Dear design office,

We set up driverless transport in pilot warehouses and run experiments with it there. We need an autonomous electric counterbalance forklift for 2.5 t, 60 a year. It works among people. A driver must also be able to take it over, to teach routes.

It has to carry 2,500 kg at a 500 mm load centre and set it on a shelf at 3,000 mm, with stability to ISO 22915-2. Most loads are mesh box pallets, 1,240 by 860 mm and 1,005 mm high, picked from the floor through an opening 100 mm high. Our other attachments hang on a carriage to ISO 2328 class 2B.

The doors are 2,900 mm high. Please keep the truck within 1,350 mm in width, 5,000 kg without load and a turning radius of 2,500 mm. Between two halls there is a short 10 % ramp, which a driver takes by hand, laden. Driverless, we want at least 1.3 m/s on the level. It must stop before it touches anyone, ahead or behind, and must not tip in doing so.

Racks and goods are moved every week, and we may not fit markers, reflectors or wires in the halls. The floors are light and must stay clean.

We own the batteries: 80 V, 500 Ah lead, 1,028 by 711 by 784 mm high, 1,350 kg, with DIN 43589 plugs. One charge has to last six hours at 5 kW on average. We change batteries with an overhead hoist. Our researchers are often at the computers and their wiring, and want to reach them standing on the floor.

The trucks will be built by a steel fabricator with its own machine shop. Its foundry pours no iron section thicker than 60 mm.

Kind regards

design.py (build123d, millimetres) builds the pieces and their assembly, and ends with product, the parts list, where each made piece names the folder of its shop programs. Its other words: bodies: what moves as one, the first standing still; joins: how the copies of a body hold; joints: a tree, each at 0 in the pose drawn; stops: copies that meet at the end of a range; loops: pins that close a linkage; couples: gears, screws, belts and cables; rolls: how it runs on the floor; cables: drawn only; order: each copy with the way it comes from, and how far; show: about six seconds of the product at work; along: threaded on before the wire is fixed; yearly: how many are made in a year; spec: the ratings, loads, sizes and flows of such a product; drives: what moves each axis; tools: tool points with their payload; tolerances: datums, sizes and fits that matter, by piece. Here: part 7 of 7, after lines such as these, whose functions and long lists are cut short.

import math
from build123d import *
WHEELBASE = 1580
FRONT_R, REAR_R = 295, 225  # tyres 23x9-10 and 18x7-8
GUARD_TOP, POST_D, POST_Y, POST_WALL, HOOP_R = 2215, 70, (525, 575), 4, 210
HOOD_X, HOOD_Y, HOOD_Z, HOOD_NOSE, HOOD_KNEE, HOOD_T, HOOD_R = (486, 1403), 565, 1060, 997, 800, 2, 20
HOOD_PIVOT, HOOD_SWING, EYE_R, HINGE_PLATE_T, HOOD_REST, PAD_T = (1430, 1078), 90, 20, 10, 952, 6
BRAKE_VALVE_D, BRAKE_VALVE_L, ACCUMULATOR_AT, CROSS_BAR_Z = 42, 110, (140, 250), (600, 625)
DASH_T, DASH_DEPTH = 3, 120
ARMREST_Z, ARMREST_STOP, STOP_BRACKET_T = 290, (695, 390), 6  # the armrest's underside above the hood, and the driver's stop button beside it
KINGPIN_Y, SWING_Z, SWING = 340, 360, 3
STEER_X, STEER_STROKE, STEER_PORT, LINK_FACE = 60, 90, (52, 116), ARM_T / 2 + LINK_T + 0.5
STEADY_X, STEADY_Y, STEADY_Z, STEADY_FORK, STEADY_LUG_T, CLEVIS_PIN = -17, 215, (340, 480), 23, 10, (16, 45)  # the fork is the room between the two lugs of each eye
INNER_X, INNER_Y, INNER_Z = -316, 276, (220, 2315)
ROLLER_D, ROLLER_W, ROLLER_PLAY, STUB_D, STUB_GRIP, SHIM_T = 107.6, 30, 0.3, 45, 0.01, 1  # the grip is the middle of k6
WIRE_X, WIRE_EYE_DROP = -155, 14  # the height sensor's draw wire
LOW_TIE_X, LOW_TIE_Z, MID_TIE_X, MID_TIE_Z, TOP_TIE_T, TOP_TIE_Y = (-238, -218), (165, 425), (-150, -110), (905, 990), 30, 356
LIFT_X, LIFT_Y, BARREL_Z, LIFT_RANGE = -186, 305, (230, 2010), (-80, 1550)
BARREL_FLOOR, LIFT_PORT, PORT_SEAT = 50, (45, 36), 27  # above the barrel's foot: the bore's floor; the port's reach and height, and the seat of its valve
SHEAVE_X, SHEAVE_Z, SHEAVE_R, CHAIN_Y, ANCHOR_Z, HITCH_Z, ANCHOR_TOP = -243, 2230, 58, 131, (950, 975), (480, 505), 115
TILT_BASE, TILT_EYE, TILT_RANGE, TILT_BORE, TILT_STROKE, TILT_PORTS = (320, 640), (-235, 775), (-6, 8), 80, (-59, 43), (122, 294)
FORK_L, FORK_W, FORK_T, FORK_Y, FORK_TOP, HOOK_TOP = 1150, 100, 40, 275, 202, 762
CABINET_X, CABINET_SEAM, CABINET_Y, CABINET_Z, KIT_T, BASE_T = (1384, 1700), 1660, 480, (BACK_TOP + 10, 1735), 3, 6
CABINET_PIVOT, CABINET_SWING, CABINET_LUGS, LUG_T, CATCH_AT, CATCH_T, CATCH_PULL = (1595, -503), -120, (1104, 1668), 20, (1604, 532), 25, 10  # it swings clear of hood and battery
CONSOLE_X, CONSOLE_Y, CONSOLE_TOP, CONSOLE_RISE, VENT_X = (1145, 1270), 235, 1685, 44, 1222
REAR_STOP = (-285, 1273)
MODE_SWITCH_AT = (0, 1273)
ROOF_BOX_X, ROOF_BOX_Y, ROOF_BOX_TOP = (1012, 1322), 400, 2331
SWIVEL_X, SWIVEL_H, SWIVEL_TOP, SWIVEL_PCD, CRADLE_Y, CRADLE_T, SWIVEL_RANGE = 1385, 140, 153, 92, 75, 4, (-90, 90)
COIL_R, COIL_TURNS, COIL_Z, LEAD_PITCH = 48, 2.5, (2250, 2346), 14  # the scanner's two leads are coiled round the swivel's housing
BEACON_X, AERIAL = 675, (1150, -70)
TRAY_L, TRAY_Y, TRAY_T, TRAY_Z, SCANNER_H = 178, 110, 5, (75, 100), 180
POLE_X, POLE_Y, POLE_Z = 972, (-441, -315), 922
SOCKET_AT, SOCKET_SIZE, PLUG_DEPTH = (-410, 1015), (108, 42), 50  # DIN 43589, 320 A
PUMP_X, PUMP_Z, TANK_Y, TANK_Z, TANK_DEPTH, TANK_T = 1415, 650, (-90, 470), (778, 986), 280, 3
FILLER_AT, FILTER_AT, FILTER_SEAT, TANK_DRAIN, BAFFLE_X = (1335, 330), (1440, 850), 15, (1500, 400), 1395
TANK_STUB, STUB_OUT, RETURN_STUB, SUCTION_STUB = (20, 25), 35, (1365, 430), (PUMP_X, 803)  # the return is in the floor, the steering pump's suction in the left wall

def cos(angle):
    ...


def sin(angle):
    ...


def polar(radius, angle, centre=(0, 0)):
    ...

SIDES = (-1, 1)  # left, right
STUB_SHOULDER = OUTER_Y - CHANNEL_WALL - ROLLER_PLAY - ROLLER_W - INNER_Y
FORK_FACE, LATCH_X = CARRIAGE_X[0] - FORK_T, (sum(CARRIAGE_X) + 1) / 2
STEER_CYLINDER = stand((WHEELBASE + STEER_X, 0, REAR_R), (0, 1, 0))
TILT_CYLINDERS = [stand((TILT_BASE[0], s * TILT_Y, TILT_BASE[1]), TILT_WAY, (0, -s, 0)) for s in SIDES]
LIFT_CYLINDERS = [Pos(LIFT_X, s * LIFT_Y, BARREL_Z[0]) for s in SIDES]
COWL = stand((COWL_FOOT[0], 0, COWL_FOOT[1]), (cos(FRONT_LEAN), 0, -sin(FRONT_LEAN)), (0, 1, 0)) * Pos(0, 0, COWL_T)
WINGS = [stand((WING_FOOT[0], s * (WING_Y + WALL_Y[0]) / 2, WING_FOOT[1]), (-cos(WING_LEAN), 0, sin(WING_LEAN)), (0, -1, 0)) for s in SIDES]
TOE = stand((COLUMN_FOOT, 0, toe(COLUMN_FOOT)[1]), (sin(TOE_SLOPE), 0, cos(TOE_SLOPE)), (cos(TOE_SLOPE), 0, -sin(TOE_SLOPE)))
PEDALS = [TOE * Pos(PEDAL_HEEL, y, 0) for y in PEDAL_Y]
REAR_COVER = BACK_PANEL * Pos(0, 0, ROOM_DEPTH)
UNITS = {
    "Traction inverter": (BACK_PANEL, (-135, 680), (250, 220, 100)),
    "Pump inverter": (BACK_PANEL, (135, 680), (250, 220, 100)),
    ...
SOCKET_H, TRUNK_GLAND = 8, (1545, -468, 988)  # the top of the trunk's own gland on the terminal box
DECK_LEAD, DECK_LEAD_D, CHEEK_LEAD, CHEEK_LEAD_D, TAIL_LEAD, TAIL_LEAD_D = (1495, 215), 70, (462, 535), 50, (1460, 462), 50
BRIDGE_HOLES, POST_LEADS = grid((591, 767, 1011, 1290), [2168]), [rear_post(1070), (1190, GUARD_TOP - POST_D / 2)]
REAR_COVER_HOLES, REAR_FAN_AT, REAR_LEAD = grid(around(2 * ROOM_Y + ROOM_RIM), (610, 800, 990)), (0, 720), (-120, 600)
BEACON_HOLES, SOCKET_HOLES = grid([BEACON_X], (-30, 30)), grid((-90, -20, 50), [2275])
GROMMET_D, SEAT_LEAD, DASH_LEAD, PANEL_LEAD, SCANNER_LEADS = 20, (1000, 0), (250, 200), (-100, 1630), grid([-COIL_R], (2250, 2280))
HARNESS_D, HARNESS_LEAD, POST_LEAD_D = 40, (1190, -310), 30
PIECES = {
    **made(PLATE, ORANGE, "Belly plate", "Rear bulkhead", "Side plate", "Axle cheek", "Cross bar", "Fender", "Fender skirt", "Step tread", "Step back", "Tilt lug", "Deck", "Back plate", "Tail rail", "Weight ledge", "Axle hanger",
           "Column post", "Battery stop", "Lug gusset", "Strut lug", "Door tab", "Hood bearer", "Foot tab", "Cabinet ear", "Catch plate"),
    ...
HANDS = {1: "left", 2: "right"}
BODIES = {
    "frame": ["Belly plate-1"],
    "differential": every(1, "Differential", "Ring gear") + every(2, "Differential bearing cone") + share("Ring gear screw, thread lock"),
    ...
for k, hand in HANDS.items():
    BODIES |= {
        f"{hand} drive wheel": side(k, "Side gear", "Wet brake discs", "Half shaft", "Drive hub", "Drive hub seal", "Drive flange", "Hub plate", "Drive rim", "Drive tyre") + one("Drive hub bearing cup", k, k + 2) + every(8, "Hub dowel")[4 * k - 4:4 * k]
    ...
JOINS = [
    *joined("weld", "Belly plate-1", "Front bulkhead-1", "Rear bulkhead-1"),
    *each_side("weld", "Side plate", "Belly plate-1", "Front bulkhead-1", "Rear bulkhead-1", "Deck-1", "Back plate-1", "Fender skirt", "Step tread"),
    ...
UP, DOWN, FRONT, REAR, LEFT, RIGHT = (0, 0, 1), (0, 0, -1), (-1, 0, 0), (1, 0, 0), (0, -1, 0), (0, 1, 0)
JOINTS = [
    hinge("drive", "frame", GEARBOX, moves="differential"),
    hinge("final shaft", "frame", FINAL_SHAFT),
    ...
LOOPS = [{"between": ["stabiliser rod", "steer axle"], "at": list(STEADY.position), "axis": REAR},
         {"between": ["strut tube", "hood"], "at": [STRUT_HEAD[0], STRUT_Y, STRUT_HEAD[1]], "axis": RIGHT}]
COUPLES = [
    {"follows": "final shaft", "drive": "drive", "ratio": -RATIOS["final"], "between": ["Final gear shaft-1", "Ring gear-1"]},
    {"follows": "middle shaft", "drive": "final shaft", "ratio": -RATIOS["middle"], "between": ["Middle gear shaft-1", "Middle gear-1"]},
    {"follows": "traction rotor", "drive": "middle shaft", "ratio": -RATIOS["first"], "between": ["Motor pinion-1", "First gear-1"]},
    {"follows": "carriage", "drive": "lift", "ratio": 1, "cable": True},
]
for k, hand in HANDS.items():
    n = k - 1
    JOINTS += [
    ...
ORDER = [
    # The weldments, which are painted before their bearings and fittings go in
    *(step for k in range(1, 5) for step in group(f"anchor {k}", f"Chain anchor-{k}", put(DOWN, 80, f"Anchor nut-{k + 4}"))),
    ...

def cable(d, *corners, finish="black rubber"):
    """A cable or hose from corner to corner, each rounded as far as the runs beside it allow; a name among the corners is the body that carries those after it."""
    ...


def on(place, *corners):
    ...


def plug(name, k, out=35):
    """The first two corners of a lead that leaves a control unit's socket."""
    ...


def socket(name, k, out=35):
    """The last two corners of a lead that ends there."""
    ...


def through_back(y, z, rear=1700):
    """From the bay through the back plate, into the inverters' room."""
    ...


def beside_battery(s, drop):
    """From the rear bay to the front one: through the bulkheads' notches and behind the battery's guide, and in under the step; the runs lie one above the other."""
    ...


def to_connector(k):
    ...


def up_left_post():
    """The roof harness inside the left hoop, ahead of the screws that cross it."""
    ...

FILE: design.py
def chain(s):
    y = s * CHAIN_Y
    over = [["inner mast", [SHEAVE_X + SHEAVE_R * cos(a), y, SHEAVE_Z + SHEAVE_R * sin(a)], [-sin(a), 0, cos(a)]] for a in (0, 90, 180)]
    return {"d": 19, "finish": "blackened steel", "through": [["outer mast", [SHEAVE_X + SHEAVE_R, y, ANCHOR_Z[0] + ANCHOR_TOP - 10], UP], *over, ["carriage", [SHEAVE_X - SHEAVE_R, y, HITCH_Z[0] + ANCHOR_TOP - 10], DOWN]]}


def scanner_lead(k, *start):
    """It leaves the roof box's rear wall, and is tied to the cradle after its coil, which winds 4 tighter and 5 wider over the swivel's range."""
    (y, z), corners, plug_y = SCANNER_LEADS[k], round(6 * COIL_TURNS), (30, -30)[k]
    first, last = (level + LEAD_PITCH * k for level in COIL_Z)
    coil = [(*polar(COIL_R / cos(30), 60 * (n - 1), (SWIVEL_X, 0)), first + (last - first) * (n + 0.5) / corners) for n in range(corners)]
    return cable(8, *start, (ROOF_BOX_X[1] - 40, y, z), (ROOF_BOX_X[1] + 8, y, z), *coil[:-2], "scanner", *coil[-2:],
                 (SWIVEL_X - 70, COIL_R, last), (SWIVEL_X - 150, plug_y, last + 30), (SWIVEL_X - 150, plug_y, 2493), (SWIVEL_X - 115, plug_y, 2493))


# Cable plugs, hose fittings and the ties that hold cables and hoses to the frame every 300 are left out
# Rails; both poles of each are insulated from the frame
#   80 V, 500 Ah: battery, its plug under the hood, contactor panel (70 mm2). The charger takes the same plug, so the truck is dead and its hood open while it charges
#   ahead of the contactors: 10 A fuse, terminal box, cabinet trunk, converter (2.5 mm2). The key in the display closes the converter's remote-on input, by two cores of the control harness
#   behind two contactors in series and their precharge, by fuse: 355 A traction inverter and 250 A pump inverter (50 mm2), 30 A steering pump controller (4 mm2), whose own contactor is open while they precharge
#   24 V, 25 A, live whenever the key is on: converter to PLC (10 A with the scanners, contactor coils, parking brake and valves), PC (3 A), touch panel (0.4 A), interface board (6 A),
#   and by the trunk to main controller, front module and roof box (5 A)
#   the cabinet trunk (72 cores) carries all that leaves the cabinet; the terminal box passes each core straight on to its own cable
# Drives
#   traction motor, 450 A peak: traction inverter, three leads of 50 mm2; its encoder: the same inverter, by a screened cable
#   the inverter's quick stop and its safe torque off, in two channels: outputs of the PLC, by their own cable from the terminal box
#   pump motor, 350 A peak: pump inverter, three leads of 50 mm2
#   steering pump motor, 14 A: its controller, which the main controller starts by CAN when the truck is to move or steer, or the brake accumulator wants oil
#   both contactor coils (0.5 A each): two relays of the PLC, which reads their mirror contacts back and doesn't start on a welded one
#   parking brake (3.5 A) and the supply of the valve coils (1.2 A each): two relays of the PLC in series for each, by the safety harness and the safety distributor
#   the valves' direction and opening: main controller, by CAN in the control harness and the front module. The foot brake's valve meters oil from the accumulator, and needs no current
#   swivel motor with its encoder and brake (2.5 A): swivel driver, by the roof harness; swing lock valve (1 A): main controller
# Sensors and controls
#   two-channel inputs of the PLC, by the safety distributor and the safety harness: both front stop buttons, front scanner, tilt, height and lift pressure sensors, the motor's safety encoder (speed and direction)
#   two-channel inputs of the PLC, by the terminal box: rear scanner, both kingpin sensors, and on one lead the seat switch and the driver's stop button; in the cabinet: rear stop button and mode switch
#   the PLC passes the steering angle and the seat switch on to the main controller by CAN, and chooses the scanners' fields by speed, direction and angle
#   after a stop it stays live itself, with scanners, PC, lamps and horn, and is reset at the touch panel
#   accelerator, stop lamp switch, the accumulator's pressure switch, horn button and display: front module, CAN in the control harness to the main controller
#   mini-levers: main controller; navigation scanner, WLAN client and touch panel: PC, by Ethernet
#   interface board, switched by the PLC, each with its own fuse: fans (0.7 A), beacon (0.4 A), horn (0.5 A), head and tail lamps (2.3 A), left and right indicators, stop and reversing lamps (0.4 A each)
CABLES = [
    *map(chain, SIDES),  # leaf chains BL634
    cable(1.5, "outer mast", (WIRE_X, 0, MID_TIE_Z[1] + UNITS["Height encoder"][2][2]), "inner mast", (WIRE_X, 0, INNER_Z[1] - WIRE_EYE_DROP - 10), finish="steel"),  # the height sensor's draw wire
    # 80 V: battery to plug, socket to panel, panel to the inverters, the inverters to their motors, panel to the steering pump's controller and on to its motor
    *(lead for k, colour in enumerate(("red rubber", "black rubber")) for y in [SOCKET_AT[0] - 22 + 44 * k] for lead in (
        cable(16, (POLE_X, POLE_Y[k], POLE_Z), (POLE_X, POLE_Y[k], 1008), "battery plug", (1100, y, 1008), (1170, y, 1008), finish=colour),
        cable(16, (1325, y, SOCKET_AT[1]), (1420, y, SOCKET_AT[1]), *socket("Contactor panel", 2 + k, 52), finish=colour),
        cable(14, *plug("Contactor panel", k, 50), *through_back(-232 + 22 * k, 905, 1745), *socket("Traction inverter", k, 47), finish=colour),
        cable(14, *plug("Contactor panel", 4 + k, 50), *through_back(-210 + 22 * k, 935, 1750 - 20 * k), (1750 - 20 * k, 55 + 40 * k, 885), *socket("Pump inverter", k, 52), finish=colour))),
    *(cable(14, *plug("Traction inverter", 2 + k, 45), *through_back(-188 + 22 * k, 862, 1743)[::-1], (1440 + 20 * k, -260, 800 - 10 * k), (1440 + 20 * k, -544, 765), (1440 + 20 * k, -544, 670 - 22 * k),
            *beside_battery(-1, 22 * k)[1:], (400 + 16 * k, -420, 268 - 24 * k), (400 + 16 * k, -275, 268 - 24 * k), (380, -170 + 36 * k, 212), (364, -170 + 36 * k, 278), finish="orange rubber") for k in range(3)),
    *(cable(14, *plug("Pump inverter", 2 + k, 60), (1758, 100 + 20 * k, 830 + 18 * k), (1720, -118, 862 + 20 * k), (1540 - 18 * k, -118, 862 + 20 * k), (1540 - 9 * k, -118, 765), (1540, -20 - 24 * k, 685),
            finish="orange rubber") for k in range(3)),
    cable(10, *plug("Contactor panel", 6), *socket("Steering pump controller", 1, 90)),
    cable(10, *plug("Steering pump controller", 0, 102), (PUMP_X, -424, 651)),
    # The terminal box: converter feed, contactor coils and mirror contacts, main controller, rear scanner, horn, inverter fan, the traction inverter's stop inputs, and the trunk, whose bow lets the cabinet swing
    cable(8, *plug("Contactor panel", 7), *socket("Terminal box", 8)),
    cable(8, *plug("Contactor panel", 8), *socket("Terminal box", 7)),
    cable(10, *plug("Terminal box", 0), (1480, -150, 975), (1695, -150, 975), *socket("Main controller", 0, 42)),
    cable(6, *plug("Terminal box", 1, 50), (1470, -232, 975), (1720, -232, 975), (1770, -232, 640), *on(REAR_COVER, (*REAR_LEAD, -40), (*REAR_LEAD, 150)), (1960, -45, 420), (1960, -45, TRAY_Z[1] + TRAY_T + SCANNER_H)),
    cable(4, *plug("Terminal box", 2, 60), (1462, -215, 985), (1680, -215, 985), *socket("Horn", 0)),
    cable(4, *plug("Terminal box", 3, 70), (1452, -200, 992), (1775, -200, 992), (1778, -100, 770), (1778, -60, 770)),
    cable(6, *plug("Terminal box", 4, 70), (1445, -180, 1000), (1760, -180, 990), (1750, -215, 600), *socket("Traction inverter", 5, 40)),
    cable(26, TRUNK_GLAND, (1545, -468, 1015), (1525, -502, 1085), (1525, -502, 1175), (1455, -502, 1300), "cabinet", (1525, -500, 1425), (1525, -500, 1473)),
    # In the cabinet: converter to trunk, PC, touch panel, PLC and board; PLC to PC, board, rear stop button and mode switch; PC, PLC and board to the trunk
    *(cable(d, "cabinet", *corners) for d, *corners in (
        (8, *plug("Converter", 5), *to_connector(0)),
        (8, *plug("Converter", 0), *to_connector(1)),
        (6, *plug("Converter", 1, 50), *socket("Industrial PC", 1, 30)),
        (5, *plug("Converter", 2), (1500, -100, 1400), (1445, PANEL_LEAD[0], 1626), (1221, PANEL_LEAD[0], 1626), (1221, PANEL_LEAD[0], CONSOLE_TOP + 5)),
        (8, *plug("Converter", 3), (1480, 150, 1400), (1460, 150, 1517)),
        (8, *plug("Converter", 4), (1450, 230, 1330), (1410, 230, 1330)),
        (6, *plug("Industrial PC", 0), (1500, PANEL_LEAD[0], 1634), (1229, PANEL_LEAD[0], 1634), (1229, PANEL_LEAD[0], CONSOLE_TOP + 5)),
        (6, *plug("Industrial PC", 3), (1520, 60, 1600), (1450, 60, 1600), (1450, 120, 1600)),
        (6, (1440, 300, 1517), (1440, 300, 1335), (1410, 300, 1335)),
        (4, (1410, 235, 1265), (1440, 235, 1265), (1440, 100, 1380), (1400, 60, 1430)),
        *((6, (1507, y, 1560), (1590, y, 1560), (1590, *end), (x, *end)) for y, x, end in ((150, CABINET_X[1], REAR_STOP), (180, CABINET_X[1] - 45, MODE_SWITCH_AT))),
        (6, *plug("Industrial PC", 2), *to_connector(4)),
        (14, (1480, 200, 1517), (1480, 200, 1400), (1560, -100, 1342), *to_connector(3)),
        (10, (1410, 330, 1265), (1560, 330, 1265), (1570, -100, 1320), *to_connector(2)),
    )),
    # From the main controller: CAN to both inverters and the steering pump's controller, the mini-levers by the seat's plug, and the swing lock
    cable(6, *plug("Main controller", 2), (1715, 0, 820), (1715, 0, 620), *socket("Traction inverter", 7, 30)),
    cable(6, *plug("Main controller", 3), (1715, 15, 820), (1715, 15, 620), *socket("Pump inverter", 5, 30)),
    cable(6, *plug("Main controller", 4), (1690, -140, 925), (1480, -140, 925), (1400, -200, 770), *socket("Steering pump controller", 2, 45)),
    cable(8, *plug("Main controller", 1, 55), (1705, -105, 985), (1545, -105, 985), (1535, 130, 1015), (1465, 130, 1020), "hood", (1400, 130, 1035), (1300, 151, 1035), (1180, 151, 1035), (1100, 3, 1000), (SEAT_LEAD[0], 3, 1000), (SEAT_LEAD[0], 3, HOOD_Z + 62)),
    cable(6, "hood", (1000, 200, HOOD_Z + 75), (1000, 300, HOOD_Z + 75), (960, 300, HOOD_Z + 290)),
    cable(5, *plug("Main controller", 5, 25), (1678, -95, 925), (1556, -95, 925), (1556, 225, 720), (1512, 225, 570), (1512, 235, 470), (1540, 275, 468), (1650, 262, 468), "stabiliser", (1625, STEADY_Y + 15, 425)),
    # To the terminal box: the driver's stop button and the seat switch, and both kingpin sensors
    cable(6, "hood", (*ARMREST_STOP, HOOD_Z + ARMREST_Z), (*ARMREST_STOP, HOOD_Z + 240), (980, 315, HOOD_Z + 150), (980, 300, HOOD_Z + 75), (980, 200, HOOD_Z + 75)),
    cable(6, *plug("Terminal box", 5, 30), (1485, -400, 1020), (1525, 120, 1020), (1465, 120, 1025), "hood", (1400, 120, 1035), (1300, 151, 1025), (1185, 151, 1025), (1105, -4, 1000), (SEAT_LEAD[0], -4, 1000), (SEAT_LEAD[0], -4, HOOD_Z + 62)),
    *(cable(5, *plug("Terminal box", 9 + k, 25), (1490, -340, 790 - 8 * k), (1560, -260, 760 - 8 * k), (1560, 205 + 10 * k, 700), (1512, 205 + 10 * k, 570), (1512, 205 + 10 * k, 478), *rest) for k, rest in enumerate((
        [(1460, 190, 478), (1460, -185, 478), (1530, -180, 440), "steer axle", (1550, -180, 350), (1550, -290, 365), (WHEELBASE - 16, -KINGPIN_Y + 15, 365)],
        [(1512, 215, 440), "steer axle", (1518, 240, 365), (1550, 290, 365), (WHEELBASE - 16, KINGPIN_Y - 15, 365)]))),
    # Forward, beside the battery: the traction encoder, the control harness to the front module, and the safety harness to its distributor
    cable(6, *plug("Traction inverter", 6), (1730, -270, 640), (1715, -234, 868), (1490, -234, 868), (1500, -300, 740), (1500, -544, 700), (1500, -544, 608), *beside_battery(-1, 62)[1:], (450, -420, 215), (450, -307, 215), (422, -307, 400)),
    cable(14, *plug("Terminal box", 11, 77), (1530, -505, 695), (1490, -544, 590), *beside_battery(-1, 80)[1:], (454, -420, 250), (454, -420, CHEEK_LEAD[1]), (454, -280, CHEEK_LEAD[1]), (405, -230, 575), *socket("Front module", 3, 47)),
    cable(14, *plug("Terminal box", 12, 77), (1510, -499, 720), (1520, -544, 570), *beside_battery(-1, 100)[1:], (471, -420, 250), (471, -420, CHEEK_LEAD[1]), (471, -280, CHEEK_LEAD[1]), (410, -160, 560),
          *socket("Safety distributor", 8, 47)),
    # On the front module: display and key, horn button, accelerator, valves, stop lamp switch, and from there the accumulator's pressure switch
    cable(8, *plug("Front module", 0), (205, -160, 660), (205, -120, 712), (205, 250, 712), (20, 250, 750), (-25, 250, 765), *on(COWL, (*DASH_LEAD, -45), (*DASH_LEAD, 40), (250, 308, 70), (250, 308, DASH_DEPTH))),
    cable(5, *plug("Front module", 1), (300, -165, 650), (270, 0, 640), *on(TOE, (22, 0, -90), (22, 0, 0))),
    cable(5, *plug("Front module", 2), (320, -200, 680), (310, 230, 680), *on(PEDALS[1], (0, 0, -45), (0, 0, 0))),
    cable(8, *plug("Front module", 5, 55), (390, 30, 630), (440, 40, 630), (440, 71, 630)),
    cable(5, *plug("Front module", 4, 65), (310, 60, 670), *on(PEDALS[0], (0, -60, -70), (0, -BRAKE_VALVE_D / 2, -70))),
    cable(5, *on(PEDALS[0], (-BRAKE_VALVE_D / 2, 0, -70), (-45, 0, -70)), (205, 200, 660), (205, 200, 575), (165, 190, 575), (165, ACCUMULATOR_AT[1] - 35, 575)),
    # On the safety distributor: both stop buttons, tilt, height and pressure sensors, parking brake, front scanner, safety encoder
    *(cable(6, *plug("Safety distributor", k), (215, -100 - 12 * k, 645), (195, -100 - 12 * k, 690), (195, s * 290, 732), (-20, s * 290, 765), (-5, s * 290, 840), (-5, s * 470, 840), *on(WINGS[s > 0], (0, 150, -45), (0, 262, -45), (0, 262, 0)))
      for k, s in enumerate((1, -1))),  # they cross the tilt cylinders on the cowl's front, above their sweep
    cable(6, *plug("Safety distributor", 2), (215, -130, 640), (50, -130, 660), (-25, 150, 705), "outer mast", (-100, 238, 850), (-70, 238, 1060), *socket("Tilt sensor", 0)),
    cable(6, *plug("Safety distributor", 3), (215, -145, 640), (35, -145, 660), (-25, -60, 705), "outer mast", (-100, 28, 850), (-65, 28, 1100), *socket("Height encoder", 0)),
    cable(6, *plug("Safety distributor", 4, 167), (330, 245, 660), (360, 245, 660)),
    cable(6, *plug("Safety distributor", 5, 22), (440, 20, 555), (450, 180, 515), (445, 186, 504)),
    cable(6, *plug("Safety distributor", 6), (230, -110, 585), (20, -130, 470), (-135, -130, 340), (-140, -108, 175), (-300, -108, 175), (-300, -70, 175)),
    cable(6, *plug("Safety distributor", 7, 42), (370, -285, 580), (372, -307, 550), (372, -307, 487)),
    # The roof harness, and what hangs on the roof terminals: swivel driver, WLAN client, the three sockets and both rear lamps
    cable(12, *plug("Terminal box", 6, 45), (1480, -440, 1030), *up_left_post(), (*HARNESS_LEAD, POST_LEADS[1][1]), (*HARNESS_LEAD, 2300), *socket("Roof terminals", 7, 44)),
    cable(8, *plug("Roof terminals", 3), *socket("Swivel driver", 0, 25)),
    cable(6, *plug("Roof terminals", 2, 50), *socket("WLAN client", 0, 30)),
    *(cable(6, *plug("Roof terminals", 4 + k, 19), *([(1062, y, z)] if k else []), (ROOF_BOX_X[0] + 10, y, z)) for k, (y, z) in enumerate(SOCKET_HOLES[::-1])),
    *(cable(6, *plug("Roof terminals", k, 60), (1181 + 18 * k, -301, 2300), (1181 + 18 * k, -301, 2140), (1300, s * 490, 2140), (1470, s * 490, 2110), (1470, s * 490, 2038)) for k, s in enumerate(SIDES)),
    cable(6, *plug("Swivel driver", 2), (1190, -321, 2290), (1190, -321, 2135), (1330, -60, 2060), (SWIVEL_X - 23, 0, 2060)),
    cable(4, *plug("WLAN client", 1, 22), (*AERIAL, 2300), (*AERIAL, ROOF_BOX_TOP - 2)),
    scanner_lead(0, *plug("WLAN client", 2, 35), (1265, -110, 2310)),
    scanner_lead(1, *plug("Swivel driver", 1, 45), (1270, 0, 2310)),
    # Beacon and head lamps; their leads keep to the left of the hoist's way
    cable(6, (ROOF_BOX_X[0] - 30, -20, 2275), (960, -20, 2275), (960, -200, 2255), (900, -200, 2146), (700, -200, 2146), (BEACON_X, 0, 2120), (BEACON_X, 0, GUARD_TOP + 260)),
    *(cable(6, (ROOF_BOX_X[0] - 30, y, 2275), (x, y, 2275), (x, 15 * s - 230, 2275), (900, 15 * s - 230, 2146), (590, 15 * s - 230, 2146), (590, s * 505, 2146), (480, s * 515, 2146), (340, s * 505, 2060), (320, s * 490, 1980), (278, s * 490, 1980))
      for s, x, y in zip(SIDES, (962, 952), (-90, 50))),
    *(cable(4, (262, s * 470, 1941), (285, s * 470, 1925), (285, s * 470, 1900), (258, s * 470, 1900)) for s in SIDES),
    # Hoses: suction, pressure and return; the steering pump's suction and pressure; then from the valve block to each cylinder
    cable(32, (FILTER_AT[0], 513, FILTER_AT[1] - 36), (FILTER_AT[0], 513, PUMP_Z + 15), (PUMP_X, 280, PUMP_Z + 15)),
    cable(20, (1374, 230, PUMP_Z), (1300, 230, PUMP_Z), (1325, 544, 666), *beside_battery(1, 4)[1:3], (470, 544, 321), (388, 395, 267), (387, 245, 275), (430, 258, 570)),
    cable(32, (*RETURN_STUB, TANK_Z[0] - STUB_OUT), (*RETURN_STUB, 675), (1320, 544, 614), *beside_battery(1, 56)[1:3], (375, 544, 269), (405, 280, 215), (474, 248, 570)),
    cable(32, (SUCTION_STUB[0], TANK_Y[0] - STUB_OUT, SUCTION_STUB[1]), (PUMP_X, -235, SUCTION_STUB[1]), (PUMP_X, -235, 631)),
    cable(12, (1377, -235, 600), (1290, -235, 600), (1310, -544, 550), *beside_battery(-1, 120)[1:], (465, -300, 200), (480, 150, 200), (484, 150, 570)),
    *(cable(12, (483, 180 + 25 * k, 570), (483, 180 + 25 * k, 200 + 22 * k), (465, 300, 200 + 15 * k), (475, 544, 200 + 22 * k), *beside_battery(1, 125 - 22 * k)[2::-1], (1480 + 20 * k, 225 + 15 * k, 530 + 10 * k),
            (1465 + 15 * k, 205 + 27 * k, 465 + 8 * k), (1490 - 30 * k, 20 * s, 455 + 17 * k), (1740, 20 * s, 456), "steer axle", (1745, s * STEER_PORT[1], 330), (1745, s * STEER_PORT[1], REAR_R),
            *on(STEER_CYLINDER, (STEER_PORT[0], 0, s * STEER_PORT[1])))
      for k, s in enumerate(SIDES)),
    *(cable(10, (415, 185 + 20 * k, 600 - 20 * n), (330 + 14 * n, 185 + 20 * k, 600 - 20 * n), (300 - 50 * n, 14 * s, 625 + 15 * n), (150, 14 * s, 655 - 15 * n), *on(TOE, (4 - 16 * n, 14 * s, -90), (4 - 16 * n, 14 * s, 0)))
      for k, s in enumerate(SIDES) for n in (0, 1)),  # the orbital unit: supply, return, left and right
    *(cable(16, (415, 95, 600), (260, 95, 660), (40, 100, 660), (20, s * 230, 640), "outer mast", (-90, s * (LIFT_Y - 10), 520), *on(place, (95, 0, LIFT_PORT[1]), (LIFT_PORT[0], 0, LIFT_PORT[1])))
      for s, place in zip(SIDES, LIFT_CYLINDERS)),  # the lift port is teed to the foot of both cylinders
    *(cable(12, (415, 135 + 20 * k, 610), (315 - 16 * k, 135 + 20 * k, 625), (300 - 16 * k, s * 230, 645), f"{HANDS[(s + 3) // 2]} tilt cylinder", *on(place, (110, 0, z), (TILT_BORE / 2 + 12, 0, z)))
      for s, place in zip(SIDES, TILT_CYLINDERS) for k, z in enumerate(TILT_PORTS)),  # each port is teed to both tilt cylinders
    cable(10, (415, 255, 585), (ACCUMULATOR_AT[0] + 38, 265, 585)),  # the steering pump's pressure to the accumulator, on to the brake valve, back to the return, and to both wet brakes
    cable(10, (ACCUMULATOR_AT[0] + 38, 235, 575), (240, 235, 575), *on(PEDALS[0], (0, 85, -90), (0, BRAKE_VALVE_D / 2, -90))),
    cable(10, *on(PEDALS[0], (0, BRAKE_VALVE_D / 2, -50), (0, 95, -50)), (370, 235, 630), (415, 235, 630)),
    *(cable(8, *on(PEDALS[0], (0, 0, -BRAKE_VALVE_L), (0, 0, -BRAKE_VALVE_L - 25)), (205, s * 172, 572), (70, s * 172, 540), (40, s * 172, 397)) for s in SIDES),
]


def lifted(stroke):
    """The lift cylinders' stroke, with the sheaves rolling under the chains."""
    return {"lift": stroke, **{f"{hand} sheave": round(math.degrees(stroke / SHEAVE_R)) for hand in HANDS.values()}}


product = {
    "name": "Autonomous electric forklift, 2.5 t",
    "yearly": 60,
    "pieces": PIECES,
    "bodies": BODIES,
    "joins": JOINS,
    "joints": JOINTS,
    "loops": LOOPS,
    "couples": COUPLES,
    "stops": [{"joint": "swing", "at": s * SWING, "between": ["Beam plate-2", f"Tail rail-{k}"]} for s, k in zip(SIDES, HANDS)] + [
        {"joint": "hood", "at": 0, "between": ["Hood bearer-1", "Hood pad-1"]},
        {"joint": "hood", "at": HOOD_SWING, "between": ["Hood bearer-1", "Hood stop-1"]},
        {"joint": "cabinet", "at": 0, "between": ["Catch plate-1", "Cabinet striker-1"]},
        {"joint": "cabinet", "at": CABINET_SWING, "between": ["Cabinet-1", "Lower cabinet lug-1"]},
    ],
    # Both front wheels are driven, through the differential: the left one is named
    "rolls": {"along": FRONT, "wheels": [[f"{hand} {axle.lower()} wheel", f"{axle} tyre-{k}"] for axle in ("Drive", "Steer") for k, hand in HANDS.items()], "driven_by": "left drive wheel"},
    # Tilt and lift have two cylinders each: the left one is named, and the ratings are for both
    # The cylinders' brakes are valves that lock the oil in
    # What the PLC allows, from lift pressure, height, tilt and the safety encoder:
    #   with the forks up to 500 and the mast within 1 degree of forward tilt, 1.5 m/s without a driver, and 4.2 m/s with the mode switch on hand and the seat taken
    #   otherwise 0.3 m/s, in both modes; at more the valves don't lift past 500. Above 500 a laden mast stays within 1 degree of forward tilt
    # A scanner, an outer stop button or too much speed stops the truck on the motor's ramp (stop category 1): 1.2 m/s2 with the forks low, where 1.8 lifts the rear wheels, and 0.5 m/s2 above 500, where at least 0.7 does
    #   then the torque is taken off, the contactors open and the parking brake closes. The scanners' fields reach 1.5 m beyond the truck and its load at 1.5 m/s
    #   the brake closes at once only on a missed ramp, the driver's button or loss of power: 1.7 m/s2 laden; from 0.3 m/s at full lift the rear wheels rise 15 and settle
    "drives": [
        {"joint": "drive", "by": ["Traction motor stator-1", "Traction motor rotor-1"], "rated": 1280, "peak": 3950, "speed": 810, "brake": True},
        {"joint": "steering", "by": ["Steering cylinder-1", "Steering rod-1"], "rated": 10000, "peak": 15500, "speed": 52, "brake": True},
        {"joint": "tilt", "by": ["Tilt cylinder-1", "Tilt rod-1"], "rated": 50000, "peak": 60000, "speed": 4, "brake": True},
        {"joint": "lift", "by": ["Lift cylinder-1", "Lift rod-1"], "rated": 62000, "peak": 70000, "speed": 155, "brake": True},
        {"joint": "swivel", "by": ["Swivel gear motor-1", "Swivel motor shaft-1"], "rated": 4, "peak": 10, "speed": 150, "brake": True},
    ],
    "tools": [{"on": f"Fork-{k}", "at": [FORK_FACE - 500, s * FORK_Y, FORK_TOP], "payload_kg": 1250} for s, k in zip(SIDES, HANDS)],
    "cables": CABLES,
    "order": ORDER,
    "tolerances": {
        "together": [["Drive hub", "Drive flange"]],  # the dowels' holes are reamed through both, and the two stay a pair
        **{stub: {"features": [{"at": [(STUB_D + STUB_GRIP) / 2, 0, STUB_SHOULDER + ROLLER_W / 2], "size": "js6", "ra": 0.8}]} for stub in ("Roller stub", "Head stub")},  # 45 k6
    },
    "show": [
        {"move": {"swivel": 90, "tilt": 5, **lifted(60)}, "seconds": 1},
        {"move": {"drive": -240, "swivel": -90}, "seconds": 1.5},
        {"move": {**lifted(1100), "tilt": 0, "swivel": 90}, "seconds": 2},
        {"move": {**lifted(0), "swivel": -90, "drive": -120}, "seconds": 1.5},
        {"move": {"steering": 80, "steering wheel": 540, "swivel": 0}, "seconds": 1},
    ],
    "spec": {"grams": 4380000, "volts": 80, "watts": 5000, "run_hours": 6},
}
